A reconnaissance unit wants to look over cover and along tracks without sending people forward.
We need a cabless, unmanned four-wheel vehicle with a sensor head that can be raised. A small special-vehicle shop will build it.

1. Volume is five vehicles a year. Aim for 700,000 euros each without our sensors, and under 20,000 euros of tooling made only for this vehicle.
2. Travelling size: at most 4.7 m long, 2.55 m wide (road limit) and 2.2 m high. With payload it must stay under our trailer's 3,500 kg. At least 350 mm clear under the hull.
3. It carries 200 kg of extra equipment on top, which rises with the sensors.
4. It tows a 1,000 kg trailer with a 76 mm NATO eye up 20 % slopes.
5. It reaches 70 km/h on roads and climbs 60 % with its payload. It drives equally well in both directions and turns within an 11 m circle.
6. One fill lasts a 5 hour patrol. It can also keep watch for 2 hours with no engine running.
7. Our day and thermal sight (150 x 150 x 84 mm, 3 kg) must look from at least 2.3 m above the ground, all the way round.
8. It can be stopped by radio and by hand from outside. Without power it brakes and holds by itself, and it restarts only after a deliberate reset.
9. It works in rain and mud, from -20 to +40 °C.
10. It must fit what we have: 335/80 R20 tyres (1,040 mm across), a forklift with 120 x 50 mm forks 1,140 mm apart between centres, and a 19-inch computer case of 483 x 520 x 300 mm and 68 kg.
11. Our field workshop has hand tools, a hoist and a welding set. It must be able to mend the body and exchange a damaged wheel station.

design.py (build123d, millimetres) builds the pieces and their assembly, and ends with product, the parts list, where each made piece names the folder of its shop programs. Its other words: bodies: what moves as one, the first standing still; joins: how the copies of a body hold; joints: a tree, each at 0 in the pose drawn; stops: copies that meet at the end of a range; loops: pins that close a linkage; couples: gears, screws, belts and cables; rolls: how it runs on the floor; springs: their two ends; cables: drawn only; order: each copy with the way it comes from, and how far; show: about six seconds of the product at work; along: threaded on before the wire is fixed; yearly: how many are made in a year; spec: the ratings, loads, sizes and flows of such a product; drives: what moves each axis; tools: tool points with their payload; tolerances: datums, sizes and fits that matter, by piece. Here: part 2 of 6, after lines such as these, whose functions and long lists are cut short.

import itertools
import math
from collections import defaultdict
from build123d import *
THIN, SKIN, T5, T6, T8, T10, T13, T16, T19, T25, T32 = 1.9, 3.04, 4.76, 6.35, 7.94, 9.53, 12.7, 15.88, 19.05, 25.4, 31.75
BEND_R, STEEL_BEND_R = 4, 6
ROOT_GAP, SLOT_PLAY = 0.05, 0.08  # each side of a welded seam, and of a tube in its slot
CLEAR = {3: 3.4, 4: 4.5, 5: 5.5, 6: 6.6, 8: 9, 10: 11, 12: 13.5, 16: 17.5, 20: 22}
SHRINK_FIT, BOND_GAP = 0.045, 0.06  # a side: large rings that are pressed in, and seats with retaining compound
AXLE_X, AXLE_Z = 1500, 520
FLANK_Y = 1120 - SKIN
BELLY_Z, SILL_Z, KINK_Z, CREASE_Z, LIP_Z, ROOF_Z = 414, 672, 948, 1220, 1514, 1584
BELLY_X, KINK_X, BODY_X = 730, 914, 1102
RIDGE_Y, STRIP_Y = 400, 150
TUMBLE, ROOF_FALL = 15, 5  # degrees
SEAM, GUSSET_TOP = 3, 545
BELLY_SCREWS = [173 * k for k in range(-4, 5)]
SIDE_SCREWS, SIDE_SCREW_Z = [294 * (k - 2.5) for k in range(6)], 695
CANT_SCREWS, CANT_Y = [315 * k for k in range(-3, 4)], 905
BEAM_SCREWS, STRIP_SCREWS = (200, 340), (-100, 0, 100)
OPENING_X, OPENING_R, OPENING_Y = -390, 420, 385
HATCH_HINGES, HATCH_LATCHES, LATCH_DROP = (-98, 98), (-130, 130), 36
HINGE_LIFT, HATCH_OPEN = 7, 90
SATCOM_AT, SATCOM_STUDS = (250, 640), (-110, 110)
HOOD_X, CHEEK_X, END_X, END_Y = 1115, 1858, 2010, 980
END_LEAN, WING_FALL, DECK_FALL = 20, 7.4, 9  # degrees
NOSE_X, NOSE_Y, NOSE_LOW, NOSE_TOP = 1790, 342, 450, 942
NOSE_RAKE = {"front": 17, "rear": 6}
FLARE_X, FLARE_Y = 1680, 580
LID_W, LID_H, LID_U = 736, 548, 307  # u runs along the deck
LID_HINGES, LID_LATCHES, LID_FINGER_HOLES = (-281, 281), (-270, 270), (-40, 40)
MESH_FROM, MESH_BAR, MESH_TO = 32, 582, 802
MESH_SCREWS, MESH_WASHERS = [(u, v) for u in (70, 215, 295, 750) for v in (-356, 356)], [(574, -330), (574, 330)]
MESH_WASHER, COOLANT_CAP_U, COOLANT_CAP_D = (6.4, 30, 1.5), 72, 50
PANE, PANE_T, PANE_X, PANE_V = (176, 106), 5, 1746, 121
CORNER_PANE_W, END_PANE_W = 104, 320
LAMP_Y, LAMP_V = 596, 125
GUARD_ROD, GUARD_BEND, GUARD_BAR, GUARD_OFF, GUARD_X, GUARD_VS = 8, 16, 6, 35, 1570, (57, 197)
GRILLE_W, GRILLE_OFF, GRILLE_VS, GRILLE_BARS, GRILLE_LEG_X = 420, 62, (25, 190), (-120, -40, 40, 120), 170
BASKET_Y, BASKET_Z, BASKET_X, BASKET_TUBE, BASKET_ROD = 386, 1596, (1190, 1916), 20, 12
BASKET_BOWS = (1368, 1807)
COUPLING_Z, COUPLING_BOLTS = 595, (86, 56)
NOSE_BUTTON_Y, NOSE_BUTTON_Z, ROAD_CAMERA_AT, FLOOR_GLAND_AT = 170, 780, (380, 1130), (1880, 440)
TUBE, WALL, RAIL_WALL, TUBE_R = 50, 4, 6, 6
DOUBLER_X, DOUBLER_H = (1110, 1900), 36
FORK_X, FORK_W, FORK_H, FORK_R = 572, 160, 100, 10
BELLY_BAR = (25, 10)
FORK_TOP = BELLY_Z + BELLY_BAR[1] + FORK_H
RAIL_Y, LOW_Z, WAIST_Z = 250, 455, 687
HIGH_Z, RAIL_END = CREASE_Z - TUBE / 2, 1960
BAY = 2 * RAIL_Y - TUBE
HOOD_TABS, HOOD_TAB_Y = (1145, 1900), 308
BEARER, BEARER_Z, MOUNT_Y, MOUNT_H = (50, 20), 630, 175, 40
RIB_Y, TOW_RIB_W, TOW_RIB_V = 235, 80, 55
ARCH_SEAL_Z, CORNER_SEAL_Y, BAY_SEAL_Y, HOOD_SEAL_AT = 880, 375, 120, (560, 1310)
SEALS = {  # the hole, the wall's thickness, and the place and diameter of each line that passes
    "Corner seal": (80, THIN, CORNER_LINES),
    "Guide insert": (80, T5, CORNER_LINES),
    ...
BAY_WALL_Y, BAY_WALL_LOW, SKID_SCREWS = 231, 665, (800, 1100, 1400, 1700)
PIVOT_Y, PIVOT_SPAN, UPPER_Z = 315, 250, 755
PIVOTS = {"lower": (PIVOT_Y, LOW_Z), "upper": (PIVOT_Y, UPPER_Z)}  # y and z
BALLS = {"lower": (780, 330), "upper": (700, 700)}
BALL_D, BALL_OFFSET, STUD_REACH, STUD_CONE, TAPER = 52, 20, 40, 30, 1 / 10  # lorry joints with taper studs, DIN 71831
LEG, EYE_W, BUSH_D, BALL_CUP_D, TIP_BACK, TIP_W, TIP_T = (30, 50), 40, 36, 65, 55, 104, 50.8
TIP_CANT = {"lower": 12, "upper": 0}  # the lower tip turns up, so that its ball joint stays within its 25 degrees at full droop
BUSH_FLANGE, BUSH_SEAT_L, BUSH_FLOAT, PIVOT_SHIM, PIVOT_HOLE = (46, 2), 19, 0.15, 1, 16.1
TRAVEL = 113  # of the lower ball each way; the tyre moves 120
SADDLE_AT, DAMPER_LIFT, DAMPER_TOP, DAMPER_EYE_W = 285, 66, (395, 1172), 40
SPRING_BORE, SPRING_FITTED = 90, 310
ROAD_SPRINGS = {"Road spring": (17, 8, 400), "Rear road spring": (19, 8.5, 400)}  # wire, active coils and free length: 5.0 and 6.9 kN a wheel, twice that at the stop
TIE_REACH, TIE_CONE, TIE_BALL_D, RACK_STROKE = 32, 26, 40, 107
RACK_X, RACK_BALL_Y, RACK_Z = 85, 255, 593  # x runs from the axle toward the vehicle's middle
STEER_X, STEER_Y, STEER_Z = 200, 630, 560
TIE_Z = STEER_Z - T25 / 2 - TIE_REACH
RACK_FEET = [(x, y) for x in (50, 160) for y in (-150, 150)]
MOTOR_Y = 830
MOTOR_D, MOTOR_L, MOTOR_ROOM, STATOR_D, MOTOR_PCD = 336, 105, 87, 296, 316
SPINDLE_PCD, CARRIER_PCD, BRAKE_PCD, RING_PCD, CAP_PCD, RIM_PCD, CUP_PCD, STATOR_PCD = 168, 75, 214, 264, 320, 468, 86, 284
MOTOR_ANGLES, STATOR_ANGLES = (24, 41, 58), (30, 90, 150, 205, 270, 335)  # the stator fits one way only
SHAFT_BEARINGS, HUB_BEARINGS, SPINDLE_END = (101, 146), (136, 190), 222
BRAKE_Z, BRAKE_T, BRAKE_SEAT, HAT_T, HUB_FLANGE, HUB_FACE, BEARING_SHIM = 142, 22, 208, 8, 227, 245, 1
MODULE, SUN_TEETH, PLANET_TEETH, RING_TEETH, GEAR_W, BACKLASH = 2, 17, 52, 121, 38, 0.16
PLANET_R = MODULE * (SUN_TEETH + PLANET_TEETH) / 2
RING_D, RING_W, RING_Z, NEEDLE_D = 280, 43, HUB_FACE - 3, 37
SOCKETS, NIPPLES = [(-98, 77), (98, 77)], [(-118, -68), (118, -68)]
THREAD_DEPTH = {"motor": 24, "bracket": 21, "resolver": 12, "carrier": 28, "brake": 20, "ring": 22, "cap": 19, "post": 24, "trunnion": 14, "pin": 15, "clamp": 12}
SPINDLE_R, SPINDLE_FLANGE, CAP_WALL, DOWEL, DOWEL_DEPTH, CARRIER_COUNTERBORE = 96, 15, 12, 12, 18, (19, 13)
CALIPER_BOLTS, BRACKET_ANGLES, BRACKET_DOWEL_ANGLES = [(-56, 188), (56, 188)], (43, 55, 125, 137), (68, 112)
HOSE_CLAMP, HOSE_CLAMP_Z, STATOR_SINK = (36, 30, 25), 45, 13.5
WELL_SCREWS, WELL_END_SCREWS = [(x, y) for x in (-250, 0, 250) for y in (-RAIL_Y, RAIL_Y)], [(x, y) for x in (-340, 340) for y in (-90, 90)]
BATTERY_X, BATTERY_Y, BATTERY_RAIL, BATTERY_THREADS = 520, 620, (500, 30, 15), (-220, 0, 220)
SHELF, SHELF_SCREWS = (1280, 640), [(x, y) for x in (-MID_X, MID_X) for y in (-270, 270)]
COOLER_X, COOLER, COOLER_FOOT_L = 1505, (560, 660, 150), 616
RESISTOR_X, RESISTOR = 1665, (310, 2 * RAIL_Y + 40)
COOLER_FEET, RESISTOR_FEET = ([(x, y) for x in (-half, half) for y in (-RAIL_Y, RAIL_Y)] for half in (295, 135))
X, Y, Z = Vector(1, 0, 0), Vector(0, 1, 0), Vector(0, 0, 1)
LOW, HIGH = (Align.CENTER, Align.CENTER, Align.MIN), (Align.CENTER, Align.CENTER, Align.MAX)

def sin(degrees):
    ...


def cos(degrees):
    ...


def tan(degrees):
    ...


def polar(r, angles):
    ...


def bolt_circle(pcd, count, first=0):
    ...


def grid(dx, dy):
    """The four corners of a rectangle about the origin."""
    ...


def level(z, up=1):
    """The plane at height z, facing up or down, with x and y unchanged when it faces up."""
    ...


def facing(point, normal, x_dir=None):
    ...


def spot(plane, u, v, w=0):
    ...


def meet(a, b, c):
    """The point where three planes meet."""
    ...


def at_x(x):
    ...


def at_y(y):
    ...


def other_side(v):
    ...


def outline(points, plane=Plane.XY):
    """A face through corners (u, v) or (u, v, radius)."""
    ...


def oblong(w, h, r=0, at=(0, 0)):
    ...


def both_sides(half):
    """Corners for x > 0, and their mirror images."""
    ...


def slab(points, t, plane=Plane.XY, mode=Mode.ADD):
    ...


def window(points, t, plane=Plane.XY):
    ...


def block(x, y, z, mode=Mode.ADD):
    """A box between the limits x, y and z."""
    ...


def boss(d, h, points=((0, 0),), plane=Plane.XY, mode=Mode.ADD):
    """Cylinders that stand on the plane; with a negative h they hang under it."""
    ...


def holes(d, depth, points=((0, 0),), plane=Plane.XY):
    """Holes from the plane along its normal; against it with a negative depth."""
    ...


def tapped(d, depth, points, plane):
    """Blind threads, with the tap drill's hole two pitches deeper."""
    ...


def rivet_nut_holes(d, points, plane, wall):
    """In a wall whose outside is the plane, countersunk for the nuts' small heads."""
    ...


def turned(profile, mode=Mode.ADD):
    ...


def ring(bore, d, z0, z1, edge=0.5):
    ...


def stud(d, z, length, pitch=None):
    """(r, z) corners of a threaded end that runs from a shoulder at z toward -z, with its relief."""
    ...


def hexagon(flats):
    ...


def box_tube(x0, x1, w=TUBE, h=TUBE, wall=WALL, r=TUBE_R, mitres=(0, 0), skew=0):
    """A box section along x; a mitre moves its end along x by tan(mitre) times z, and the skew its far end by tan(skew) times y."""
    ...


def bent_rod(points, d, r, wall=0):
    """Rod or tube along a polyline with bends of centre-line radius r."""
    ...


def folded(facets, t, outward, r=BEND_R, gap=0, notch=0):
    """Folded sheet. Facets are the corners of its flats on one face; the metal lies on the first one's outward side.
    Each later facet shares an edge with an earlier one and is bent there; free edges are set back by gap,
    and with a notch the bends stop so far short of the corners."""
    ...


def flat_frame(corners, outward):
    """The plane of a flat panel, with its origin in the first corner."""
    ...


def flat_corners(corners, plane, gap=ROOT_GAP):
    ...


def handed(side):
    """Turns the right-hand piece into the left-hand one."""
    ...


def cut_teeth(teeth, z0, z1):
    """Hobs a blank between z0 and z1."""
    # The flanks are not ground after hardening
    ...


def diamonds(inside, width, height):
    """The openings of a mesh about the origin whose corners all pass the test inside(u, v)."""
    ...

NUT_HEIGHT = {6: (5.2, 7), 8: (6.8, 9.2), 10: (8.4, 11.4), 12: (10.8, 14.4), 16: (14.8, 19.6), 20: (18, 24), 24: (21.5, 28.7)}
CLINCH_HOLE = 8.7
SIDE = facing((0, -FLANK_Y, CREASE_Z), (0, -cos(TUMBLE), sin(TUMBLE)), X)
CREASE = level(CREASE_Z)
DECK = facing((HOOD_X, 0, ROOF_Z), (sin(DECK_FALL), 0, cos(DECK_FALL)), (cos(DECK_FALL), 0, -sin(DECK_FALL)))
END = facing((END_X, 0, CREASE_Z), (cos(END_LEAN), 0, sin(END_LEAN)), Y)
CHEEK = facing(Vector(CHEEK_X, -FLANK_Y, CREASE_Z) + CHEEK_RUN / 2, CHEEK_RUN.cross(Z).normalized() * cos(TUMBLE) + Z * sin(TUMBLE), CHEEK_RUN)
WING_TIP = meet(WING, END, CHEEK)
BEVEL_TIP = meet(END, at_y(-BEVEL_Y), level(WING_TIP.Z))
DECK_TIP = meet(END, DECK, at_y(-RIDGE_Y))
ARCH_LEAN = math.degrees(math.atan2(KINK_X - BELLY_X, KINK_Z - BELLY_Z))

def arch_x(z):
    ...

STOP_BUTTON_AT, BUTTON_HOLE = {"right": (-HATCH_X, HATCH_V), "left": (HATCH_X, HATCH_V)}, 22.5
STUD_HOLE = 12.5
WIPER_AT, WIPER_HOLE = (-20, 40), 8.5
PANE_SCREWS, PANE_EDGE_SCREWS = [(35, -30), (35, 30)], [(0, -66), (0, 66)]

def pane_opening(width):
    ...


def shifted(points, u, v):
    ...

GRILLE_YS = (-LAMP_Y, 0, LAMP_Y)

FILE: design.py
def make_hood_end():
    half = [meet(CHEEK, END, CREASE), WING_TIP, BEVEL_TIP, DECK_TIP]
    with BuildPart() as end:
        slab(flat_corners(half + [other_side(p) for p in reversed(half)], END), SKIN)
        window(shifted(pane_opening(END_PANE_W), 0, PANE_V), SKIN)
        holes(STUD_HOLE, SKIN, [(-LAMP_Y, LAMP_V), (LAMP_Y, LAMP_V)])
        holes(CLEAR[6], SKIN, [(y + s * GRILLE_LEG_X, v) for y in GRILLE_YS for s in (-1, 1) for v in GRILLE_VS])
    return end.part


DECK_L = DECK.to_local_coords(DECK_TIP).X
LID_REACH = DECK_L - ROOT_GAP - LID_U - (LID_H + SEAM) / 2  # from its pin to the deck's edge, on which it lies when open
LID_OPEN = round(180 + 2 * math.degrees(math.atan(HINGE_LIFT / LID_REACH)), 2)
MESH_U, MESH_L = (MESH_FROM + MESH_TO) / 2, MESH_TO - MESH_FROM - SEAM
DECK_OPENING = {"front": (LID_U, LID_H), "rear": (MESH_U, MESH_L)}


def make_hood_deck(end):
    middle, length = DECK_OPENING[end]
    with BuildPart() as deck:
        slab(oblong(DECK_L - 2 * ROOT_GAP, 2 * (RIDGE_Y - ROOT_GAP), 0, (DECK_L / 2, 0)), SKIN)
        window(oblong(length + 2 * SEAM, LID_W + 2 * SEAM, 4, (middle, 0)), SKIN)
    return deck.part


def make_lid_ledge():
    """Welded under the front deck; the lid lies on it and its latches reach under it."""
    with BuildPart() as ledge:
        slab(oblong(LID_H + 44, LID_W + 40, 6, (LID_U, 0)), SKIN)
        window(oblong(LID_H - 20, LID_W - 24, 8, (LID_U, 0)), SKIN)
    return ledge.part


MESH_SEAMS = [(x - HOOD_X) / cos(DECK_FALL) for x in BASKET_BOWS]  # under the bows, so that each panel lifts out
MESH_PANELS = {"Inner deck mesh": (MESH_FROM + SEAM / 2, MESH_SEAMS[0] - 9), "Deck mesh": (MESH_SEAMS[0] + 9, MESH_SEAMS[1] - 9), "Outer deck mesh": (MESH_SEAMS[1] + 9, MESH_TO - SEAM)}


def make_mesh_ledge():
    """Welded under the rear deck."""
    bars = [(MESH_FROM, 24), (MESH_SEAMS[0], 16), (MESH_BAR, 24), (MESH_SEAMS[1], 16), (MESH_TO, 14)]  # their middles and half widths
    with BuildPart() as ledge:
        slab(oblong(MESH_L + 37, LID_W + 40, 6, (MESH_U - 5, 0)), SKIN)
        for (a, after), (b, before) in itertools.pairwise(bars):
            window(oblong(b - before - a - after, LID_W - 52, 20, ((a + after + b - before) / 2, 0)), SKIN)
        holes(COOLANT_CAP_D + 14, SKIN, [(COOLANT_CAP_U, 0)])
        holes(CLINCH_HOLE, SKIN, MESH_SCREWS + MESH_WASHERS)
    return ledge.part


def make_hood_lid():
    """Over the fuel filler; y points from its hinges to its latches."""
    with BuildPart() as lid:
        slab(oblong(LID_W, LID_H, 2), SKIN)
        holes(STUD_HOLE, SKIN, [(x, LID_H / 2 - LATCH_DROP) for x in LID_LATCHES])
        holes(25, SKIN, [(x, LID_H / 2 - LATCH_DROP) for x in LID_FINGER_HOLES])
    return lid.part


def make_deck_mesh(name):
    """One of three panels, about its own middle."""
    a, b = MESH_PANELS[name]
    here = lambda points: [(u - (a + b) / 2, v) for u, v in points if a < u < b]
    pads = [(p, 20) for p in here(MESH_WASHERS)] + [(p, COOLANT_CAP_D / 2 + 16) for p in here([(COOLANT_CAP_U, 0)])]
    with BuildPart() as mesh:
        openings = diamonds(lambda u, v: abs(u) < (b - a) / 2 - 5 and abs(v) < LID_W / 2 - 22 and all(math.dist((u, v), p) > r for p, r in pads), b - a, LID_W)
        extrude(Face(outline(oblong(b - a, LID_W, 2)).outer_wire(), openings), THIN, dir=Z)
        holes(CLEAR[6], THIN, here(MESH_SCREWS + MESH_WASHERS))
        for p in here([(COOLANT_CAP_U, 0)]):
            holes(COOLANT_CAP_D + 10, THIN, [p])
    return mesh.part


FLARE_EDGE = [Vector(END_X, -NOSE_Y, NOSE_TOP + 2 * SEAM), Vector(END_X - 3, -FLARE_Y, CREASE_Z - ROOT_GAP)]
FLARE_FACE = flat_frame([*FLARE_EDGE, other_side(FLARE_EDGE[1])], X)
ROAD_CAMERA = facing(meet(FLARE_FACE, at_y(ROAD_CAMERA_AT[0]), level(ROAD_CAMERA_AT[1])), FLARE_FACE.z_dir, Y)


def make_hood_flare():
    """Hangs under the hood and meets the nose; a camera in it watches the ground ahead."""
    wing = [*FLARE_EDGE, Vector(FLARE_X, -FLARE_Y, FLARE_EDGE[1].Z), Vector(NOSE_X, -NOSE_Y, FLARE_EDGE[0].Z)]
    with BuildPart() as flare:
        folded([FLARE_EDGE + [other_side(p) for p in FLARE_EDGE[::-1]], wing, [other_side(p) for p in wing]], SKIN, X, notch=8)
        holes(32.5, SKIN, plane=ROAD_CAMERA)
    return flare.part


def nose_face(end):
    return facing((END_X, 0, NOSE_TOP), (cos(NOSE_RAKE[end]), 0, -sin(NOSE_RAKE[end])), Y)


COUPLING_V = (COUPLING_Z - NOSE_TOP) / cos(NOSE_RAKE["rear"])
LEFTWARD = {"front": 1, "rear": -1}  # the vehicle's left, as each end sees it
NOSE_BUTTON = {end: (s * NOSE_BUTTON_Y, (NOSE_BUTTON_Z - NOSE_TOP) / cos(NOSE_RAKE[end])) for end, s in LEFTWARD.items()}


def make_nose(end):
    edge = [meet(nose_face(end), at_y(-NOSE_Y), level(z)) for z in (NOSE_LOW, NOSE_TOP)]
    cheek = [*edge, Vector(NOSE_X, -NOSE_Y, NOSE_TOP), Vector(NOSE_X, -NOSE_Y, NOSE_LOW)]
    with BuildPart() as nose:
        folded([edge + [other_side(p) for p in edge[::-1]], cheek, [other_side(p) for p in cheek]], SKIN, X, STEEL_BEND_R)
        holes(BUTTON_HOLE, SKIN, [NOSE_BUTTON[end]], nose_face(end))
        if end == "rear":
            holes(CLEAR[12], SKIN, shifted(grid(*COUPLING_BOLTS), 0, COUPLING_V), nose_face(end))
    return nose.part


def make_coupling():
    """Pintle hook for a NATO eye of 76 mm; z points away from the vehicle."""
    jaw = Plane.YZ.offset(-22)
    with BuildPart() as hook:
        slab(oblong(120, 110, 12), 16)
        boss(62, 50)
        slab([(-45, 40), (-100, 62, 30), (-112, 150, 50), (-45, 182, 40), (-8, 168, 8), (-8, 140), (-45, 140, 14), (-52, 92, 20), (25, 84), (25, 40)], 44, jaw)
        slab([(10, 45), (45, 45), (66, 84, 8), (116, 92, 5), (116, 104, 5), (72, 110), (72, 150, 12), (20, 150), (-12, 164), (-12, 146), (14, 128)], 30, jaw.offset(7))
        boss(22, 54, [(34, 72)], jaw.offset(-5))
        holes(CLEAR[12], 16, grid(*COUPLING_BOLTS))
    return hook.part


# Windows, lamps and guards
def make_pane(kind):
    """Tinted acrylic that passes the scanners' near infrared."""
    with BuildPart() as pane:
        slab(oblong({"side": PANE[0], "corner": CORNER_PANE_W, "end": END_PANE_W}[kind], PANE[1], 6), PANE_T)
        if kind == "side":
            holes(WIPER_HOLE, PANE_T, [WIPER_AT])
            holes(4.6, PANE_T, PANE_SCREWS)
        if kind == "corner":
            holes(WIPER_HOLE, PANE_T, [(0, WIPER_AT[1])])
    return pane.part


def make_wiper(park):
    """Motor, arm and blade in one, on a hollow M8 stem; the arm is parked at so many degrees."""
    arm = Plane.XY.rotated((0, 0, park))
    with BuildPart() as wiper:
        slab(oblong(42, 17, 3), 15)
        slab([(-4, -3), (4, -3), (3, -58), (-3, -58)], 4, arm.offset(9))
        slab(oblong(5, 38, 0, (0, -43)), 9, arm.offset(0.6))
        boss(8, -20)
    return wiper.part


def make_indicator():
    with BuildPart() as lamp:
        slab(oblong(35, 108, 5), 24)
        fillet(lamp.edges().group_by(Axis.Z)[-1], 4)
        boss(7, 25.5, [(0, -45), (0, 45)])  # the lens's two screws
        boss(8, -15)
    return lamp.part


def make_head_lamp():
    with BuildPart() as lamp:
        turned([(0, -14), (6, -14), (6, 0), (36, 0), (48, 22), (48, 36), (42, 38), (28, 45), (12, 48.5), (0, 49)])
    return lamp.part


def guard_path():
    """One rod: along the cheek and the side, down, and back again."""
    out, cheek = SIDE.offset(SKIN + GUARD_OFF), CHEEK.offset(SKIN + GUARD_OFF)
    rails = [[meet(level(spot(out, 0, v).Z), a, b) for a, b in ((cheek, END.offset(SKIN + 12)), (cheek, out), (out, at_x(GUARD_X)))] for v in GUARD_VS]
    return rails[1] + rails[0][::-1]


def make_corner_guard(side):
    with BuildPart() as guard:
        bent_rod(guard_path(), GUARD_ROD, GUARD_BEND)
        handed(side)
    return guard.part


def grille_path():
    w, (low, high) = GRILLE_W / 2, GRILLE_VS
    return [(0.3, low, 0), (w, low, 0), (w, high, 0), (-w, high, 0), (-w, low, 0), (-0.3, low, 0)]


def make_grille_hoop():
    with BuildPart() as hoop:
        bent_rod(grille_path(), GUARD_ROD, GUARD_BEND)
    return hoop.part


GUARD_BAR_L = 180


def make_guard_bar():
    with BuildPart() as bar:
        boss(GUARD_BAR, GUARD_BAR_L)
    return bar.part


def guard_leg_profile(off):
    return [(0, off - GUARD_ROD / 2), (5, off - GUARD_ROD / 2), (5, 0), *stud(6, 0, 13), (0, -13)]


def make_guard_leg(off):
    with BuildPart() as leg:
        turned(guard_leg_profile(off))
    return leg.part


# Basket on the rear hood
def basket_path():
    a, b = BASKET_X
    return [(a, -BASKET_Y, 0), (b, -BASKET_Y, 0), (b, BASKET_Y, 0), (a, BASKET_Y, 0)]


def deck_height(x):
    return meet(DECK.offset(SKIN), at_x(x), at_y(0)).Z


def make_tube_plug():
    r, bore = BASKET_TUBE / 2, BASKET_TUBE / 2 - 2
    ribs = [p for z in (-3, -6, -9) for p in ((bore - 1, z), (bore + 0.5, z), (bore - 1, z - 2))]
    with BuildPart() as plug:
        turned([(0, 2), (r, 2, 1), (r, 0), (bore - 1, 0), *ribs, (0, -11)])
    return plug.part


def make_basket_rail():
    with BuildPart() as rail:
        bent_rod(basket_path(), BASKET_TUBE, 3 * BASKET_TUBE, 2)
    return rail.part


def post_length(x):
    return BASKET_Z - BASKET_TUBE / 2 - deck_height(x)


def make_basket_post(x):
    with BuildPart() as post:
        boss(BASKET_ROD, post_length(x) + 5, plane=level(-5))
        split(bisect_by=facing((0, 0, 0), DECK.z_dir), keep=Keep.TOP)
    return post.part


def bow_path(x):
    low, y = deck_height(x) + BASKET_ROD / 2 + 4 - BASKET_Z, BASKET_Y - (BASKET_TUBE + BASKET_ROD) / 2
    return [(0, -y, 24), (0, -y, low), (0, y, low), (0, y, 24)]


def make_basket_bow(x):
    with BuildPart() as bow:
        bent_rod(bow_path(x), BASKET_ROD, 3 * BASKET_ROD)
    return bow.part


def make_basket_mesh():
    """One wall of the basket, between the bows; the origin lies in the middle of its top edge."""
    a, b = BASKET_BOWS[0] + 10, BASKET_BOWS[1] - 10
    half, depth = (b - a) / 2, lambda u: BASKET_Z - BASKET_TUBE / 2 - 1 - deck_height((a + b) / 2 + u) - 4
    with BuildPart() as mesh:
        openings = diamonds(lambda u, v: abs(u) < half - 3 and 3 - depth(u) < v < -2, 2 * half, 300)
        extrude(Face(outline([(-half, 0), (-half, -depth(-half)), (half, -depth(half)), (half, 0)]).outer_wire(), openings), THIN, dir=Z)
    return mesh.part


# Roof fittings; each stands on a hollow M12 stem that carries its lead
def roof_stem():
    boss(12, -16)


def plumb():
    """Upright, for a fitting that stands on the shoulder."""
    return facing((0, 0, 0), (0, sin(ROOF_FALL), cos(ROOF_FALL)), X)


def make_beacon_base():
    with BuildPart() as base:
        boss(104, 46, plane=plumb().offset(9))
        boss(84, 20, plane=plumb().offset(-8))
        split(bisect_by=Plane.XY, keep=Keep.TOP)
        roof_stem()
    return base.part


def make_beacon_dome():
    with BuildPart() as dome:
        revolve(outline([(49, 0), (52, 0), (52, 100, 50), (0, 100), (0, 97), (49, 97, 47)], Plane.XZ), Axis.Z)
    return dome.part


def make_rod_antenna():
    with BuildPart() as antenna:
        turned([(0, 0), (25, 0), (25, 6), (16, 8), (14, 40), (17, 44), (17, 56), (12, 64), (11.5, 412, 2), (0, 412)])
        roof_stem()
    return antenna.part


def make_whip(length, lean):
    upright = plumb() if lean else Plane.XY
    with BuildPart() as whip:
        revolve(outline([(0, -4), (17, -4), (17, 16), (8, 28), (6, 34), (8, 42), (5, 52), (4, 88), (1.6, 96), (1.4, length - 10), (3, length - 8), (3, length), (0, length)], Plane((0, 0, 0), x_dir=X, z_dir=-upright.y_dir)), Axis((0, 0, 0), upright.z_dir))
        split(bisect_by=Plane.XY, keep=Keep.TOP)
        roof_stem()
    return whip.part


def make_satcom_antenna():
    with BuildPart() as antenna:
        slab(oblong(340, 230, 20), 16)
        chamfer(antenna.edges().group_by(Axis.Z)[-1], 5)
        for x in (-75, 75):
            block((x - 18, x + 18), (-15, 15), (14, 26))
        boss(12, -16, [(x, 0) for x in SATCOM_STUDS])
    return antenna.part


def make_gland():
    with BuildPart() as gland:
        turned([(3.5, -8), (6, -8), (6, 0), (7.5, 0), (7.5, 3.5), (6, 3.5), (6, 5.5), (8.3, 5.5), (8.3, 16), (6, 22), (3.5, 22)])
    return gland.part


def make_grommet(hole, wall):
    with BuildPart() as grommet:
        r = hole / 2
        turned([(r - 3, -2), (r + 3, -2), (r + 3, 0), (r, 0), (r, wall), (r + 3, wall), (r + 3, wall + 2), (r - 3, wall + 2)])
    return grommet.part


SEAL_LIP = 5
SEAL_GRIP = 0.25  # a side: the rubber is larger than its hole


def make_seal(name):
    """Split rubber plug that closes round each line; it is the same seen from either side of its wall."""
    hole, wall, lines = SEALS[name]
    with BuildPart() as seal:
        turned([(0, -SEAL_LIP), (hole / 2 + 3, -SEAL_LIP, 2), (hole / 2 + 3, 0), (hole / 2 + SEAL_GRIP, 0), (hole / 2 + SEAL_GRIP, wall), (hole / 2 + 3, wall), (hole / 2 + 3, wall + SEAL_LIP, 2), (0, wall + SEAL_LIP)])
        for u, v, d in lines.values():
            holes(d, wall + 2 * SEAL_LIP, [(u, v)], level(-SEAL_LIP))
    return seal.part


# ---------------------------------------------------------------- Frame: S355 box tube and plate, MAG welded

BELLY_BAR_YS = [s * y for s in (-1, 1) for y in (RAIL_Y, FLANK_Y - BELLY_BAR[0] / 2)]
TUBE_TOP = level(TUBE / 2)
FORK_L = 2 * (FLANK_Y + 2 * SKIN)
FORK_IN, FORK_OUT = FORK_X - FORK_W / 2, FORK_X + FORK_W / 2
POST_XS = (AXLE_X - PIVOT_SPAN, AXLE_X + PIVOT_SPAN)
GUIDE_X = POST_XS[0] - TUBE / 2 - T8 - T5 / 2
TUBE_LENGTH = {
    "Lower rail": POST_XS[1] + TUBE / 2 - FORK_OUT,
    "Centre rail": 2 * FORK_IN,
    "Axle post": HIGH_Z - LOW_Z - TUBE,
    "Middle post": HIGH_Z - TUBE / 2 - FORK_TOP,
    "Cross tube": BAY,
    "Roof post": ROOF_Z - T10 - CREASE_Z,
    "Shelf bearer": FLANK_Y - TUBE - RAIL_Y - TUBE / 2,
    "Cantrail": 2 * BODY_X,
    "Roof beam": 2 * RIDGE_Y - 20,
}
SHELF_BEARER_Y = RAIL_Y + TUBE / 2 + TUBE_LENGTH["Shelf bearer"] / 2
LOWER_RAIL_X = FORK_OUT + TUBE_LENGTH["Lower rail"] / 2
TUBE_NUTS = {  # rivet nuts: their thread, their places and the face they sit in
    "Shelf bearer": (6, [(BATTERY_Y + y - SHELF_BEARER_Y, 0) for x, y in SHELF_SCREWS[:2]], TUBE_TOP),
    "Cantrail": (6, [(x, 0) for x in CANT_SCREWS], TUBE_TOP),
    "Roof beam": (6, [(x, 0) for x in (*STRIP_SCREWS, *(s * y for s in (-1, 1) for y in BEAM_SCREWS))], TUBE_TOP),
    "Lower rail": (8, [(x - LOWER_RAIL_X, 0) for x in SKID_SCREWS], level(-TUBE / 2, -1)),
    "Waist tube": (6, [(x, SIDE_SCREW_Z - WAIST_Z) for x in SIDE_SCREWS], Plane.XZ.offset(TUBE / 2)),
}
RAIL_THREADS = [(middle + x, 0) for middle, feet in ((OPENING_X, WELL_SCREWS), (-COOLER_X, COOLER_FEET), (RESISTOR_X, RESISTOR_FEET)) for x, y in feet[::2]]


def make_frame_tube(name):
    with BuildPart() as tube:
        box_tube(-TUBE_LENGTH[name] / 2, TUBE_LENGTH[name] / 2)
        if name in TUBE_NUTS:
            rivet_nut_holes(*TUBE_NUTS[name], WALL)
    return tube.part


def make_upper_rail():
    """Carries the dampers' load to the centre body."""
    with BuildPart() as rail:
        box_tube(-RAIL_END, RAIL_END, wall=RAIL_WALL)
        holes(6, -RAIL_WALL, RAIL_THREADS, TUBE_TOP)
    return rail.part


def make_rail_doubler():
    """On the rail's inner face, over the axle."""
    with BuildPart() as plate:
        slab(oblong(DOUBLER_X[1] - DOUBLER_X[0], DOUBLER_H, 12, (sum(DOUBLER_X) / 2, 0)), T8)
    return plate.part


def make_fork_tube():
    """Runs through both sills, whose pockets are its mouths."""
    with BuildPart() as tube:
        box_tube(-FORK_L / 2, FORK_L / 2, FORK_W, FORK_H, WALL, FORK_R)
    return tube.part


def make_battery_rail():
    with BuildPart() as bar:
        Box(*BATTERY_RAIL)
        holes(8, -BATTERY_RAIL[2], [(x, 0) for x in BATTERY_THREADS], level(BATTERY_RAIL[2] / 2))
    return bar.part


def make_waist_tube():
    with BuildPart() as tube:
        box_tube(-arch_x(WAIST_Z), arch_x(WAIST_Z), mitres=(-ARCH_LEAN, ARCH_LEAN))
        rivet_nut_holes(*TUBE_NUTS["Waist tube"], WALL)
    return tube.part


BELLY_BAR_L = 2 * BELLY_X - 12


def make_belly_bar():
    with BuildPart() as bar:
        Box(BELLY_BAR_L, *BELLY_BAR)
        holes(8, -BELLY_BAR[1], [(x, 0) for x in BELLY_SCREWS], level(BELLY_BAR[1] / 2))
    return bar.part


def make_bearer(thread, y):
    """Spans the bay, with a thread at y to each side."""
    with BuildPart() as bar:
        Box(BAY, *BEARER)
        holes(thread, -BEARER[1], [(-y, 0), (y, 0)], level(BEARER[1] / 2))
    return bar.part


def make_pivot_plate():
    """Welded to the side of a post; carries one upper and one lower wishbone bolt."""
    y, face, r = PIVOT_Y - RAIL_Y, TUBE / 2 + ROOT_GAP, 24
    over_rail = LOW_Z + TUBE / 2 + ROOT_GAP
    with BuildPart() as plate:
        slab([(face, LOW_Z - r), (y + r, LOW_Z - r, 22), (y + r, LOW_Z + 12, 20), (y - 20, LOW_Z + 90, 20), (y - 20, UPPER_Z - 90, 20), (y + r, UPPER_Z - 12, 20), (y + r, UPPER_Z + 12, 20), (y - 30, UPPER_Z + 80, 10), (0, UPPER_Z + 80), (0, over_rail), (face, over_rail)], T8)
        holes(PIVOT_HOLE, T8, [(y, LOW_Z), (y, UPPER_Z)])
    return plate.part


def make_hose_guide():
    """Welded to a pivot plate; holds a corner's cables and hoses clear of the tyre."""
    y, hole = CORNER_SEAL_Y - RAIL_Y, SEALS["Guide insert"][0]
    with BuildPart() as plate:
        slab([(0, -54, 5), (y + 54, -54, 50), (y + 54, 54, 50), (0, 54, 5)], T5)
        holes(hole, T5, [(y, 0)])
    return plate.part


def make_damper_tower():
    y, z, face = DAMPER_TOP[0] - RAIL_Y, DAMPER_TOP[1], TUBE / 2 + ROOT_GAP
    under = HIGH_Z - TUBE / 2 - ROOT_GAP
    with BuildPart() as plate:
        slab([(face, under), (-15, under), (-15, under - 22), (face + 20, under - 36, 10), (y + 26, z - 24, 22), (y + 26, CREASE_Z - 4, 20), (face, CREASE_Z - 4)], T8)
        holes(16.3, T8, [(y, z)])
    return plate.part


def make_rack_plate():
    with BuildPart() as plate:
        slab(oblong(170, BAY + 2 * TUBE - 20, 5, (105, 0)), T13)
        window(oblong(90, 200, 30, (105, 0)), T13)
        holes(10, T13, RACK_FEET)
    return plate.part


def make_nose_rib(end):
    root, low, top = POST_XS[1] + TUBE / 2, NOSE_LOW + 35, NOSE_TOP - 25
    tip = lambda z: meet(nose_face(end), at_y(0), level(z)).X - ROOT_GAP
    with BuildPart() as rib:
        slab([(root, low), (tip(low), low), (tip(top), top), (root, top)], T6)
        window([(root + 40, low + 200, 15), (tip(low + 200) - 40, low + 200, 15), (tip(top - 45) - 40, top - 45, 15), (root + 40, top - 45, 15)], T6)
    return rib.part


def make_coupling_plate():
    with BuildPart() as plate:
        slab(oblong(2 * (RIB_Y - ROOT_GAP), 140), T16)
        holes(12, T16, grid(*COUPLING_BOLTS))
    return plate.part


def make_tow_rib():
    """Two of them make a channel of the coupling plate."""
    with BuildPart() as rib:
        slab(oblong(2 * (RIB_Y - ROOT_GAP), TOW_RIB_W, 0, (0, TOW_RIB_W / 2)), T10)
    return rib.part


def make_post_cap():
    with BuildPart() as cap:
        slab(oblong(70, 70, 6), T10)
        holes(6, T10)
    return cap.part


def make_hood_tab():
    reach = HOOD_TAB_Y - RAIL_Y - TUBE / 2
    with BuildPart() as tab:
        slab([(-30, -reach), (30, -reach), (20, 20, 8), (-20, 20, 8)], T10)
        holes(CLEAR[6] + 1, T10)
    return tab.part


# ---------------------------------------------------------------- Suspension
# A wishbone swings about its own x and reaches along y; its ball lies BALL_OFFSET above the tip's middle plane, and BALL_RISE above the legs'.

SWING_R = {arm: math.dist(PIVOTS[arm], BALLS[arm]) for arm in BALLS}
BALL_RISE = {arm: BALL_OFFSET * cos(cant) + TIP_BACK * sin(cant) for arm, cant in TIP_CANT.items()}
WISHBONE = {arm: math.sqrt(r**2 - BALL_RISE[arm]**2) for arm, r in SWING_R.items()}
BALL_SLOPE = {arm: math.degrees(math.asin((BALLS[arm][1] - PIVOTS[arm][1]) / r)) for arm, r in SWING_R.items()}
ARM_SLOPE = {arm: BALL_SLOPE[arm] + s * math.degrees(math.asin(BALL_RISE[arm] / SWING_R[arm])) for arm, s in (("lower", -1), ("upper", 1))}
SWING_RANGE = [round(math.degrees(math.asin(sin(BALL_SLOPE["lower"]) + dz / SWING_R["lower"])) - BALL_SLOPE["lower"], 2) for dz in (-TRAVEL, TRAVEL)]
LEG_FROM, LEG_TO = (PIVOT_SPAN, TUBE / 2), {arm: (TIP_W / 2 - 21, WISHBONE[arm] + BALL_OFFSET * sin(cant) - TIP_BACK * cos(cant)) for arm, cant in TIP_CANT.items()}
LEG_L = {arm: math.dist(LEG_FROM, to) for arm, to in LEG_TO.items()}
LEG_ANGLE = {arm: math.degrees(math.atan2(LEG_FROM[0] - x, y - LEG_FROM[1])) for arm, (x, y) in LEG_TO.items()}
LEG_SKEW = {arm: math.degrees(math.atan(tan(cant) / cos(LEG_ANGLE[arm]))) for arm, cant in TIP_CANT.items()}


def upper_swing(swing):
    """How far the upper wishbone turns when the lower one turns by swing."""
    (y, z), = polar(SWING_R["lower"], [BALL_SLOPE["lower"] + swing])
    z += LOW_Z - UPPER_Z
    reach, r, upright = math.hypot(y, z), SWING_R["upper"], math.dist(*BALLS.values())
    return math.degrees(math.atan2(z, y) + math.acos((reach**2 + r**2 - upright**2) / (2 * reach * r))) - BALL_SLOPE["upper"]


def damper_foot(swing=0):
    angle = ARM_SLOPE["upper"] + upper_swing(swing)
    return PIVOT_Y + SADDLE_AT * cos(angle) - DAMPER_LIFT * sin(angle), UPPER_Z + SADDLE_AT * sin(angle) + DAMPER_LIFT * cos(angle)


DAMPER_L, DAMPER_LONG, DAMPER_SHORT = (math.dist(damper_foot(s), DAMPER_TOP) for s in (0, *SWING_RANGE))
SPRING_SEAT, SEAT_R = DAMPER_L - 62 - SPRING_FITTED, SPRING_BORE / 2 + 20


def make_wishbone_leg(arm, hand=1):
    with BuildPart() as leg:
        box_tube(0, LEG_L[arm], LEG[1], LEG[0], mitres=(LEG_ANGLE[arm], LEG_ANGLE[arm]), skew=hand * LEG_SKEW[arm])
    return leg.part


def make_wishbone_eye():
    with BuildPart() as eye:
        Box(TUBE, TUBE, EYE_W)
        holes(BUSH_D, EYE_W, plane=level(-EYE_W / 2))
        chamfer(eye.edges().filter_by(GeomType.CIRCLE), 1)
    return eye.part


TIP_OUTLINE = both_sides([(TIP_W / 2, -TIP_BACK), (TIP_W / 2, -TIP_BACK + 8), (42, 45, 44)])


def make_wishbone_blank():
    with BuildPart() as blank:
        slab(TIP_OUTLINE, TIP_T, level(-TIP_T / 2))
    return blank.part


def make_wishbone_tip():
    r, top = BALL_CUP_D / 2, TIP_T / 2
    with BuildPart() as tip:
        add(make_wishbone_blank())
        turned([(0, top), (r + 1, top), (r, top - 1), (r, -top), (0, -top)], Mode.SUBTRACT)
    return tip.part


def make_saddle():
    half = lambda y: LEG_FROM[0] - (SADDLE_AT + y - LEG_FROM[1]) * tan(LEG_ANGLE["upper"]) + 6
    with BuildPart() as saddle:
        slab(both_sides([(half(-48), -48, 4), (half(44), 44, 4)]), T10)
    return saddle.part


def make_lug(rise, hole, foot, t):
    """A clevis plate that stands on y = 0."""
    with BuildPart() as lug:
        slab(both_sides([(foot / 2, 0), (foot / 2, 6), (1.3 * hole, rise + 1.4 * hole, 1.2 * hole)]), t)
        holes(hole + 0.3, t, [(0, rise)])
    return lug.part


def make_bush_inner():
    """About a face of the eye, the eye below it. The sleeves of an eye's two bushes meet in its middle, and their collars hold it both ways."""
    d, t = BUSH_FLANGE
    top = (TUBE - EYE_W) / 2 - PIVOT_SHIM
    with BuildPart() as sleeve:
        turned([(8.1, -EYE_W / 2), (12, -EYE_W / 2), (12, t + BUSH_FLOAT), (d / 2, t + BUSH_FLOAT), (d / 2, top, 0.5), (8.1, top)])
    return sleeve.part


def make_bush_outer():
    d, t = BUSH_FLANGE
    with BuildPart() as sleeve:
        turned([(12.05, -BUSH_SEAT_L), (BUSH_D / 2 + SHRINK_FIT, -BUSH_SEAT_L, 1), (BUSH_D / 2 + SHRINK_FIT, 0), (d / 2, 0), (d / 2, t), (12.05, t)])
    return sleeve.part

def make_ball_cup():
    """Press-in ball joint, about the ball's centre."""
    face, r = TIP_T / 2 - BALL_OFFSET, BALL_CUP_D / 2 + SHRINK_FIT
    with BuildPart() as cup:
        turned([(0, -36), (r, -36, 1.5), (r, face), (r + 4, face), (r + 4, face + 3), (0, face + 3)])
        Sphere(BALL_D / 2 + 0.05, mode=Mode.SUBTRACT)
    return cup.part


def cone_radius(cone, depth):
    return (cone - TAPER * depth) / 2


def make_taper_stud(ball, reach, cone, grip, thread):
    """Its taper locks in the seat and ends 2 short of the nut."""
    neck, end = cone / 2 - 1.5, reach + grip - 2
    with BuildPart() as stud:
        Sphere(ball / 2)
        turned([(0, 0), (neck, 0), (neck, reach - 8), (cone_radius(cone, -2), reach - 2), (cone_radius(cone, grip - 2), end), (thread / 2, end), (thread / 2, end + NUT_HEIGHT[thread][1] + 5, 1.5), (0, end + NUT_HEIGHT[thread][1] + 5)])
    return stud.part


def damper_eye(z):
    boss(40, DAMPER_EYE_W - 0.4, [(0, z)], Plane.YZ.offset(0.2 - DAMPER_EYE_W / 2))


DAMPER_PISTON = 44 + (DAMPER_L - DAMPER_SHORT)  # its underside, above the lower eye
DAMPER_GUIDE = DAMPER_PISTON + 25 + DAMPER_LONG - DAMPER_L


def make_damper_tube():
    with BuildPart() as tube:
        turned([(0, 10), (15, 10), (15, 32), (30, 42), (30, SPRING_SEAT - 10), (SEAT_R, SPRING_SEAT - 6), (SEAT_R, SPRING_SEAT), (43, SPRING_SEAT), (43, SPRING_SEAT + 10), (30, SPRING_SEAT + 12), (30, DAMPER_GUIDE + 32), (11.05, DAMPER_GUIDE + 32), (11.05, DAMPER_GUIDE), (23, DAMPER_GUIDE), (23, 44), (0, 44)])
        damper_eye(0)
        holes(16.2, DAMPER_EYE_W, plane=Plane.YZ.offset(-DAMPER_EYE_W / 2))
    return tube.part


def make_damper_rod():
    seat = SPRING_SEAT + SPRING_FITTED
    with BuildPart() as rod:
        turned([(0, DAMPER_PISTON), (22.95, DAMPER_PISTON), (22.95, DAMPER_PISTON + 25), (11, DAMPER_PISTON + 25), (11, seat - 12), (30, seat - 12), (30, seat + 16), (15, seat + 22), (15, DAMPER_L - 10), (0, DAMPER_L - 10)])
        damper_eye(DAMPER_L)
        holes(16.2, DAMPER_EYE_W, [(0, DAMPER_L)], Plane.YZ.offset(-DAMPER_EYE_W / 2))
    return rod.part


def make_spring_seat():
    with BuildPart() as seat:
        turned([(30, -10), (43, -10, 1), (43, 0), (SEAT_R, 0), (SEAT_R, 6), (36, 12), (30, 12)])
    return seat.part


def make_road_spring(name):
    with BuildPart() as spring:
        boss(SPRING_BORE + 2 * ROAD_SPRINGS[name][0], SPRING_FITTED)
        holes(SPRING_BORE, SPRING_FITTED)
    return spring.part


# Steering rack along y, its motor toward +x
RACK_FOOT = LOW_Z + TUBE / 2 + T13 - RACK_Z
ALONG_Y = lambda y: facing((0, y, 0), Y, Z)
RACK_HALF, RACK_MOTOR_DROP = RACK_BALL_Y - RACK_STROKE - 33, 25
TIE_L = math.dist((RACK_X, RACK_BALL_Y, RACK_Z), (STEER_X, STEER_Y, TIE_Z))
TIE_SLOPE, TIE_SWEEP = math.degrees(math.asin((TIE_Z - RACK_Z) / TIE_L)), math.degrees(math.atan2(STEER_X - RACK_X, STEER_Y - RACK_BALL_Y))


def make_rack_housing():
    with BuildPart() as rack:
        boss(76, 2 * RACK_HALF, plane=ALONG_Y(-RACK_HALF))
        boss(104, 220, [(-RACK_MOTOR_DROP, 92)], ALONG_Y(-115))
        block((-38, 140), (53, RACK_HALF), (-70, 38))
        block((25, 178), (-168, 168), (RACK_FOOT, RACK_FOOT + 12))
        block((25, 120), (-RACK_HALF, RACK_HALF), (RACK_FOOT, -20))
        boss(30, -20, [(-RACK_MOTOR_DROP, 92)], ALONG_Y(-115))
        holes(40.1, 2 * RACK_HALF, plane=ALONG_Y(-RACK_HALF))
        holes(CLEAR[10], 12, RACK_FEET, level(RACK_FOOT))
    return rack.part


def make_rack_bar():
    with BuildPart() as bar:
        boss(40, 2 * RACK_BALL_Y - 44, plane=ALONG_Y(22 - RACK_BALL_Y))
        for s in (-1, 1):
            boss(48, 34 * s, plane=ALONG_Y(s * (RACK_BALL_Y - 28)))
            with Locations((0, s * RACK_BALL_Y, 0)):
                Sphere(18.05, mode=Mode.SUBTRACT)
    return bar.part


def make_tie_rod():
    """Along y from its inner ball; the outer socket opens upward, square to the stud."""
    end = Plane((0, TIE_L, 0), x_dir=X, z_dir=(0, sin(TIE_SLOPE), cos(TIE_SLOPE)))
    with BuildPart() as rod:
        Sphere(18)
        boss(19, 45, plane=ALONG_Y(0))
        boss(22, TIE_L - 60, plane=ALONG_Y(40))
        slab(hexagon(30), 12, ALONG_Y(TIE_L - 95))
        boss(52, -18, plane=end.offset(7))
        with Locations(end.offset(-11).location):
            Cone(16, 26, 14, align=HIGH)
        with Locations(end.origin):
            Sphere(TIE_BALL_D / 2 + 0.05, mode=Mode.SUBTRACT)
    return rod.part


# ---------------------------------------------------------------- Hub drive; z runs outward along the axle, y up

EAR_Y = {arm: abs(z - AXLE_Z) - STUD_REACH - T32 for arm, (y, z) in BALLS.items()}  # their inner faces
BALL_BACK, STEER_BACK = {arm: MOTOR_Y - T19 - y for arm, (y, z) in BALLS.items()}, MOTOR_Y - T19 - STEER_Y
WEB_X, EAR_HALF, WEB_DEPTH = 54, 66, {"lower": 26, "upper": 62}
MOTOR_SCREWS = [(i * x, j * y) for i in (1, -1) for j in (1, -1) for x, y in polar(MOTOR_PCD / 2, MOTOR_ANGLES)]
SPINDLE_SCREWS, CUP_SCREWS, STATOR_SCREWS = bolt_circle(SPINDLE_PCD, 10), bolt_circle(CUP_PCD, 4, 45), polar(STATOR_PCD / 2, STATOR_ANGLES)
CARRIER_SCREWS, CARRIER_DOWELS = polar(CARRIER_PCD / 2, [a + d for a in (0, 120, 240) for d in (-20, 20)]), bolt_circle(CARRIER_PCD, 3, 60)
BRAKE_SCREWS, RING_SCREWS, CAP_SCREWS = bolt_circle(BRAKE_PCD, 12, 15), bolt_circle(RING_PCD, 12), bolt_circle(CAP_PCD, 12, 15)
PLANETS, BRACKET_SCREWS = bolt_circle(2 * PLANET_R, 3), polar(MOTOR_PCD / 2, BRACKET_ANGLES)
CARRIER_TOP, GEAR_Z = HUB_FACE + 0.5, HUB_FACE + 1
MOTOR_DOWELS, MOTOR_DOWEL, MOTOR_DOWEL_DEPTH = bolt_circle(MOTOR_PCD, 2, 90), 8, 13
BRACKET_DOWELS, BRACKET_DOWEL_DEPTH = polar(150, BRACKET_DOWEL_ANGLES), 13
RESOLVER_PILOT, HOB_RUN_OUT = 66.2, 12
HOSE_CLAMP_SEAT = facing((0, MOTOR_D / 2, HOSE_CLAMP_Z), Y, X)
BRAKE_PORTS = [(x, (MOTOR_D + HOSE_CLAMP[2]) / 2) for x in (-10, 10)]  # service, and release of the parking spring


def make_upright_plate():
    with BuildPart() as plate:
        boss(MOTOR_D, T19)
        holes(RESOLVER_PILOT, T19)
        holes(CLEAR[10], T19, MOTOR_SCREWS)
        holes(MOTOR_DOWEL, T19, MOTOR_DOWELS)
        holes(25, T19, SOCKETS)
        holes(13, T19, NIPPLES)
        tapped(5, THREAD_DEPTH["resolver"], CUP_SCREWS, Plane.XY)
    return plate.part


def taper_seat(cone, t, at):
    """Wide on the plate's top face."""
    with Locations((*at, 0)):
        Cone(cone_radius(cone, t), cone / 2, t, align=LOW, mode=Mode.SUBTRACT)


def make_ear_blank(arm):
    with BuildPart() as blank:
        slab(both_sides([(EAR_HALF, 0), (EAR_HALF, WEB_DEPTH[arm] + 4), (20, BALL_BACK[arm] + 32, 28)]), T32)
    return blank.part


def make_upright_ear(arm):
    with BuildPart() as ear:
        add(make_ear_blank(arm))
        taper_seat(STUD_CONE, T32, (0, BALL_BACK[arm]))
    return ear.part


def make_upright_web():
    with BuildPart() as web:
        slab([(-EAR_Y["lower"], 0), (EAR_Y["upper"], 0), (EAR_Y["upper"], WEB_DEPTH["upper"]), (-EAR_Y["lower"], WEB_DEPTH["lower"])], T10)
    return web.part


def make_steering_blank(hand):
    x, y = STEER_X, STEER_BACK
    corners = [(WEB_X + T10, 0), (140, 0), (x + 40, y + 2, 26), (x - 2, y + 39, 26), (WEB_X + T10, 42)]
    with BuildPart() as blank:
        slab([(hand * p[0], *p[1:]) for p in corners], T25)
    return blank.part


def make_steering_arm(hand):
    with BuildPart() as arm:
        add(make_steering_blank(hand))
        taper_seat(TIE_CONE, T25, (hand * STEER_X, STEER_BACK))
    return arm.part


STATOR_SEAT_R, STATOR_END = STATOR_D / 2 + 0.02, 80
HOUSING = [(STATOR_SEAT_R, 0, 1), (MOTOR_D / 2, 0, 1), (MOTOR_D / 2, MOTOR_L, 1), (55, MOTOR_L, 0.5), (55, SHAFT_BEARINGS[0]), (29, SHAFT_BEARINGS[0]), (29, MOTOR_ROOM + 7), (31, MOTOR_ROOM + 7), (31, MOTOR_ROOM, 1), (137, MOTOR_ROOM), (137, STATOR_END), (STATOR_SEAT_R, STATOR_END)]


def dowel_holes(d, depth, points, plane):
    """Blind, with the drill's point."""
    holes(d, depth, points, plane)
    with Locations(*on(plane, points, depth)):
        Cone(d / 2, 0, 0.3 * d, align=LOW, mode=Mode.SUBTRACT)


def make_motor_housing():
    with BuildPart() as housing:
        turned(HOUSING)
        tapped(10, THREAD_DEPTH["motor"], MOTOR_SCREWS, Plane.XY)
        dowel_holes(MOTOR_DOWEL, MOTOR_DOWEL_DEPTH, MOTOR_DOWELS, Plane.XY)
        tapped(10, -THREAD_DEPTH["bracket"], BRACKET_SCREWS, level(MOTOR_L))
        dowel_holes(DOWEL, BRACKET_DOWEL_DEPTH, [(x, -y) for x, y in BRACKET_DOWELS], level(MOTOR_L, -1))
        holes(CLEAR[12], MOTOR_L - MOTOR_ROOM, SPINDLE_SCREWS, level(MOTOR_ROOM))
        with Locations(*on(level(MOTOR_L), STATOR_SCREWS)):
            CounterSinkHole(CLEAR[6] / 2, STATOR_SINK / 2, MOTOR_L - STATOR_END, 90)
        tapped(6, -THREAD_DEPTH["clamp"], [(0, 0)], HOSE_CLAMP_SEAT)
    return housing.part


def make_stator():
    """Laminations, windings and water jacket with its two ports; six screws in the jacket's end take its torque at any temperature."""
    with BuildPart() as stator:
        turned([(120, 18), (124, 18), (124, 4, 3), (139, 4), (139, 2), (STATOR_D / 2, 2), (STATOR_D / 2, STATOR_END, 1), (135, STATOR_END), (135, 83), (124, 83, 3), (124, 68), (120, 68)])
        boss(20, 8, NIPPLES)
        holes(12, 15, NIPPLES)
        holes(6, -15, STATOR_SCREWS, level(STATOR_END))
    return stator.part


def make_hose_clamp():
    """Twin clamp, DIN 3015-3."""
    length, width, height = HOSE_CLAMP
    with BuildPart() as clamp:
        slab(oblong(length, width, 2), height)
        holes(CLEAR[6], height)
        holes(8, width, [(x, height / 2) for x, y in BRAKE_PORTS], SIDEWAYS(width / 2))
    return clamp.part


ROTOR_Z, KEY_Z, KEY, KEYWAY_FLOOR = (20, 80), 51, (10, 8, 50), 12.5


def make_rotor():
    with BuildPart() as rotor:
        turned([(17.5, ROTOR_Z[0], 0.5), (30, ROTOR_Z[0]), (30, 38), (104, 38), (104, 18), (119, 18), (119, 68), (104, 68), (104, 48), (30, 48), (30, ROTOR_Z[1]), (17.5, ROTOR_Z[1], 0.5)])
        block((0, 20.8), (-KEY[0] / 2, KEY[0] / 2), ROTOR_Z, Mode.SUBTRACT)
        holes(36, 10, bolt_circle(134, 6), level(38))
    return rotor.part


SUN_R = MODULE * (SUN_TEETH + 2) / 2
JOURNAL_R, ROTOR_SEAT_R, RESOLVER_SEAT_R = 20.005, 17.52, 10 - BOND_GAP  # k5; s6, on which the warmed rotor shrinks; bonded
RESOLVER_Z = -36
SHAFT = [(0, -38), (RESOLVER_SEAT_R, -38, 1), (RESOLVER_SEAT_R, RESOLVER_Z + 17), (12, RESOLVER_Z + 17, 0.5), (12, ROTOR_Z[0] - 14), *stud(30, ROTOR_Z[0] + 1, 15, 1.5)[::-1], (ROTOR_SEAT_R, ROTOR_Z[0] + 1, 0.5), (ROTOR_SEAT_R, ROTOR_Z[1]), (JOURNAL_R, ROTOR_Z[1], 0.5), (JOURNAL_R, SHAFT_BEARINGS[0] + 15), (23, SHAFT_BEARINGS[0] + 15), (23, SHAFT_BEARINGS[1]), (JOURNAL_R, SHAFT_BEARINGS[1]), (JOURNAL_R, 164), (14, 176), (14, GEAR_Z - HOB_RUN_OUT), (SUN_R, GEAR_Z - 1), (SUN_R, GEAR_Z + GEAR_W, 0.5), (0, GEAR_Z + GEAR_W)]


def key_outline():
    return oblong(KEY[0], KEY[2], KEY[0] / 2, (0, KEY_Z))


def make_sun_shaft():
    """The motor's shaft, with the sun gear cut on its outer end."""
    with BuildPart() as shaft:
        turned(SHAFT)
        cut_teeth(SUN_TEETH, GEAR_Z - HOB_RUN_OUT, GEAR_Z + GEAR_W + 1)
        slab(key_outline(), 10, Plane.YZ.offset(KEYWAY_FLOOR), Mode.SUBTRACT)
    return shaft.part


def make_key():
    with BuildPart() as key:
        slab(key_outline(), KEY[1], Plane.YZ.offset(KEYWAY_FLOOR))
    return key.part


def make_shaft_nut():
    with BuildPart() as nut:
        turned(ring(30, 45, 0, 7))
        with PolarLocations(22.5, 4):
            Box(4, 5, 20, mode=Mode.SUBTRACT)
    return nut.part


CUP = [(0, -42), (34, -42, 1), (34, -T19 - 6), (50, -T19 - 6, 0.5), (50, -T19), (33, -T19), (33, -T19 + 3, 0.5), (30 + BOND_GAP, -T19 + 3, 0.5), (30 + BOND_GAP, RESOLVER_Z), (26, RESOLVER_Z), (26, -39.5), (0, -39.5)]


def make_resolver_cup():
    with BuildPart() as cup:
        turned(CUP)
        holes(CLEAR[5], -6, CUP_SCREWS, level(-T19))
    return cup.part


SHAFT_SEAT_R, CONE_SEAT_R = 33.995, 49.985  # K7, warmed to take the shaft's bearings; g6, as the cones stand still under their load
SHAFT_STOP = SHAFT_BEARINGS[1] + 15.3  # the shaft's bearings lie between this shoulder and the housing
SPINDLE_FACE = SPINDLE_END - 1  # short of the narrowest cones, so that the carrier always clamps them
SPINDLE = [(SHAFT_SEAT_R, SHAFT_BEARINGS[0] + 0.2, 0.5), (54.98, SHAFT_BEARINGS[0] + 0.2, 0.5), (54.98, MOTOR_L), (SPINDLE_R, MOTOR_L, 0.5), (SPINDLE_R, MOTOR_L + SPINDLE_FLANGE, 0.5), (60, MOTOR_L + SPINDLE_FLANGE), (60, HUB_BEARINGS[0], 1.5), (CONE_SEAT_R, HUB_BEARINGS[0]), (CONE_SEAT_R, SPINDLE_FACE, 1), (25, SPINDLE_FACE, 0.5), (25, SHAFT_STOP + 3), (30, SHAFT_STOP + 3), (30, SHAFT_STOP), (SHAFT_SEAT_R, SHAFT_STOP)]


def make_spindle():
    with BuildPart() as spindle:
        turned(SPINDLE)
        holes(12, SPINDLE_FLANGE, SPINDLE_SCREWS, level(MOTOR_L))
        tapped(12, -THREAD_DEPTH["carrier"], CARRIER_SCREWS, level(SPINDLE_FACE))
        holes(DOWEL, -DOWEL_DEPTH, CARRIER_DOWELS, level(SPINDLE_FACE))
        holes(DOWEL - 0.3, -DOWEL_DEPTH - 2, CARRIER_DOWELS, level(SPINDLE_FACE))
    return spindle.part


def make_taper_cone():
    """32020 X, 100 x 150 x 32: inner ring with its rollers, wide end on z = 0."""
    with BuildPart() as cone:
        turned([(50, 0, 1), (60, 0), (60, 3), (70.4, 7), (64.4, 30), (57, 32), (50, 32, 1)])
    return cone.part


def make_taper_cup():
    with BuildPart() as cup:
        turned([(70.2, 8), (75, 8, 0.5), (75, 32, 1), (64, 32), (64.45, 30)])
    return cup.part


CONE_SPACER = ring(100.2, 112, HUB_BEARINGS[0] + 32, HUB_BEARINGS[1] - BEARING_SHIM)


def make_cone_spacer():
    with BuildPart() as spacer:  # shims on it, chosen in steps of 0.05, set the bearings to 0 to 0.05 of preload
        turned(CONE_SPACER)
    return spacer.part


SEAL_Z, CUP_SEAT_R, BARREL_R, BRAKE_SEAT_R, HUB_R = 123, 75 - SHRINK_FIT, 87, 122, 170
HAT_BORE_R, HAT_Z = SPINDLE_R + 1, BRAKE_SEAT - HAT_T  # the disc passes over the spindle's flange
HUB = [(CUP_SEAT_R, SEAL_Z, 1), (BARREL_R, SEAL_Z, 1), (BARREL_R, HAT_Z), (HAT_BORE_R - 0.05, HAT_Z, 1), (HAT_BORE_R - 0.05, BRAKE_SEAT), (BRAKE_SEAT_R, BRAKE_SEAT, 1), (BRAKE_SEAT_R, HUB_FLANGE), (HUB_R, HUB_FLANGE, 1), (HUB_R, HUB_FACE, 0.5), (RING_D / 2, HUB_FACE, 0.5), (RING_D / 2, RING_Z), (96, RING_Z, 0.5), (96, SPINDLE_END - 2), (CUP_SEAT_R, SPINDLE_END - 2, 1), (CUP_SEAT_R, HUB_BEARINGS[1]), (68, HUB_BEARINGS[1]), (68, HUB_BEARINGS[0] + 32), (CUP_SEAT_R, HUB_BEARINGS[0] + 32)]


def make_hub():
    """Cast in ductile iron, which grows with the bearing cups and keeps them tight."""
    with BuildPart() as hub:
        turned(HUB)
        tapped(10, THREAD_DEPTH["brake"], BRAKE_SCREWS, level(BRAKE_SEAT))
        holes(CLEAR[8], RING_Z - HUB_FLANGE, RING_SCREWS, level(HUB_FLANGE))
        holes(CLEAR[10], HUB_FACE - HUB_FLANGE, CAP_SCREWS, level(HUB_FLANGE))
    return hub.part


def make_brake_disc():
    """Its hat keeps the heat from the bearings."""
    hat = BRAKE_SEAT_R - 6
    with BuildPart() as disc:
        turned([(hat, BRAKE_Z), (175, BRAKE_Z, 1), (175, BRAKE_Z + BRAKE_T, 1), (BRAKE_SEAT_R, BRAKE_Z + BRAKE_T), (BRAKE_SEAT_R, BRAKE_SEAT, 1), (HAT_BORE_R, BRAKE_SEAT, 1), (HAT_BORE_R, HAT_Z), (hat, HAT_Z)])
        holes(CLEAR[10], -HAT_T, BRAKE_SCREWS, level(BRAKE_SEAT))
    return disc.part


def make_caliper_bracket():
    """Two dowels take the braking force; its clamped faces stay bare."""
    with BuildPart() as bracket:
        slab(both_sides([(0, 112), (70, 96, 20), (128, 88, 10), (132, 118, 10), (76, 212, 20)]), T13)
        holes(CLEAR[10], T13, BRACKET_SCREWS)
        holes(DOWEL, T13, BRACKET_DOWELS)
        holes(CLEAR[16], T13, CALIPER_BOLTS)
        window(oblong(44, 22, 8, (0, BRAKE_PORTS[0][1])), T13)
    return bracket.part


def make_caliper():
    seat = MOTOR_L + T13
    with BuildPart() as caliper:
        slab(both_sides([(62, 126, 10), (78, 172, 20), (74, 208, 14), (0, 214)]), 198 - seat, level(seat))
        holes(356, BRAKE_T + 0.6, plane=level(BRAKE_Z - 0.3))
        holes(16, 26, CALIPER_BOLTS, level(seat))
    return caliper.part


CARRIER = [(21, SPINDLE_END, 0.5), (92, SPINDLE_END, 0.5), (92, CARRIER_TOP, 0.5), (21, CARRIER_TOP, 0.5)]
PIN_SEAT, CARRIER_DOWEL_DEPTH = 24, 20


def make_planet_carrier():
    """Stands still on the spindle's end, and clamps the wheel bearings."""
    with BuildPart() as carrier:
        turned(CARRIER)
        holes(CLEAR[12], 30, CARRIER_SCREWS, level(SPINDLE_END))
        holes(CARRIER_COUNTERBORE[0], -CARRIER_COUNTERBORE[1], CARRIER_SCREWS, level(CARRIER_TOP))
        holes(DOWEL, CARRIER_DOWEL_DEPTH, CARRIER_DOWELS, level(SPINDLE_END))  # blind, so that no dowel walks into the gears
        holes(DOWEL - 0.3, CARRIER_DOWEL_DEPTH + 1, CARRIER_DOWELS, level(SPINDLE_END))
        holes(5, 30, CARRIER_DOWELS, level(SPINDLE_END))
        holes(PIN_SEAT, 30, PLANETS, level(SPINDLE_END))
    return carrier.part


PIN_RACE_R, PIN_TOP = 14.995, GEAR_W + 1  # h5
PLANET_PIN = [(0, -22), (PIN_SEAT / 2 + 0.025, -22, 1), (PIN_SEAT / 2 + 0.025, 0), (PIN_RACE_R, 0, 0.5), (PIN_RACE_R, PIN_TOP, 1), (0, PIN_TOP)]
PLANET_WASHER_D, PLANET_WASHER_T = 46, SKIN


def make_planet_pin():
    """Stays in the carrier. With their washers off the planets lift away, and free the carrier's screws."""
    with BuildPart() as pin:
        turned(PLANET_PIN)
        tapped(8, -THREAD_DEPTH["pin"], [(0, 0)], level(PIN_TOP))
    return pin.part
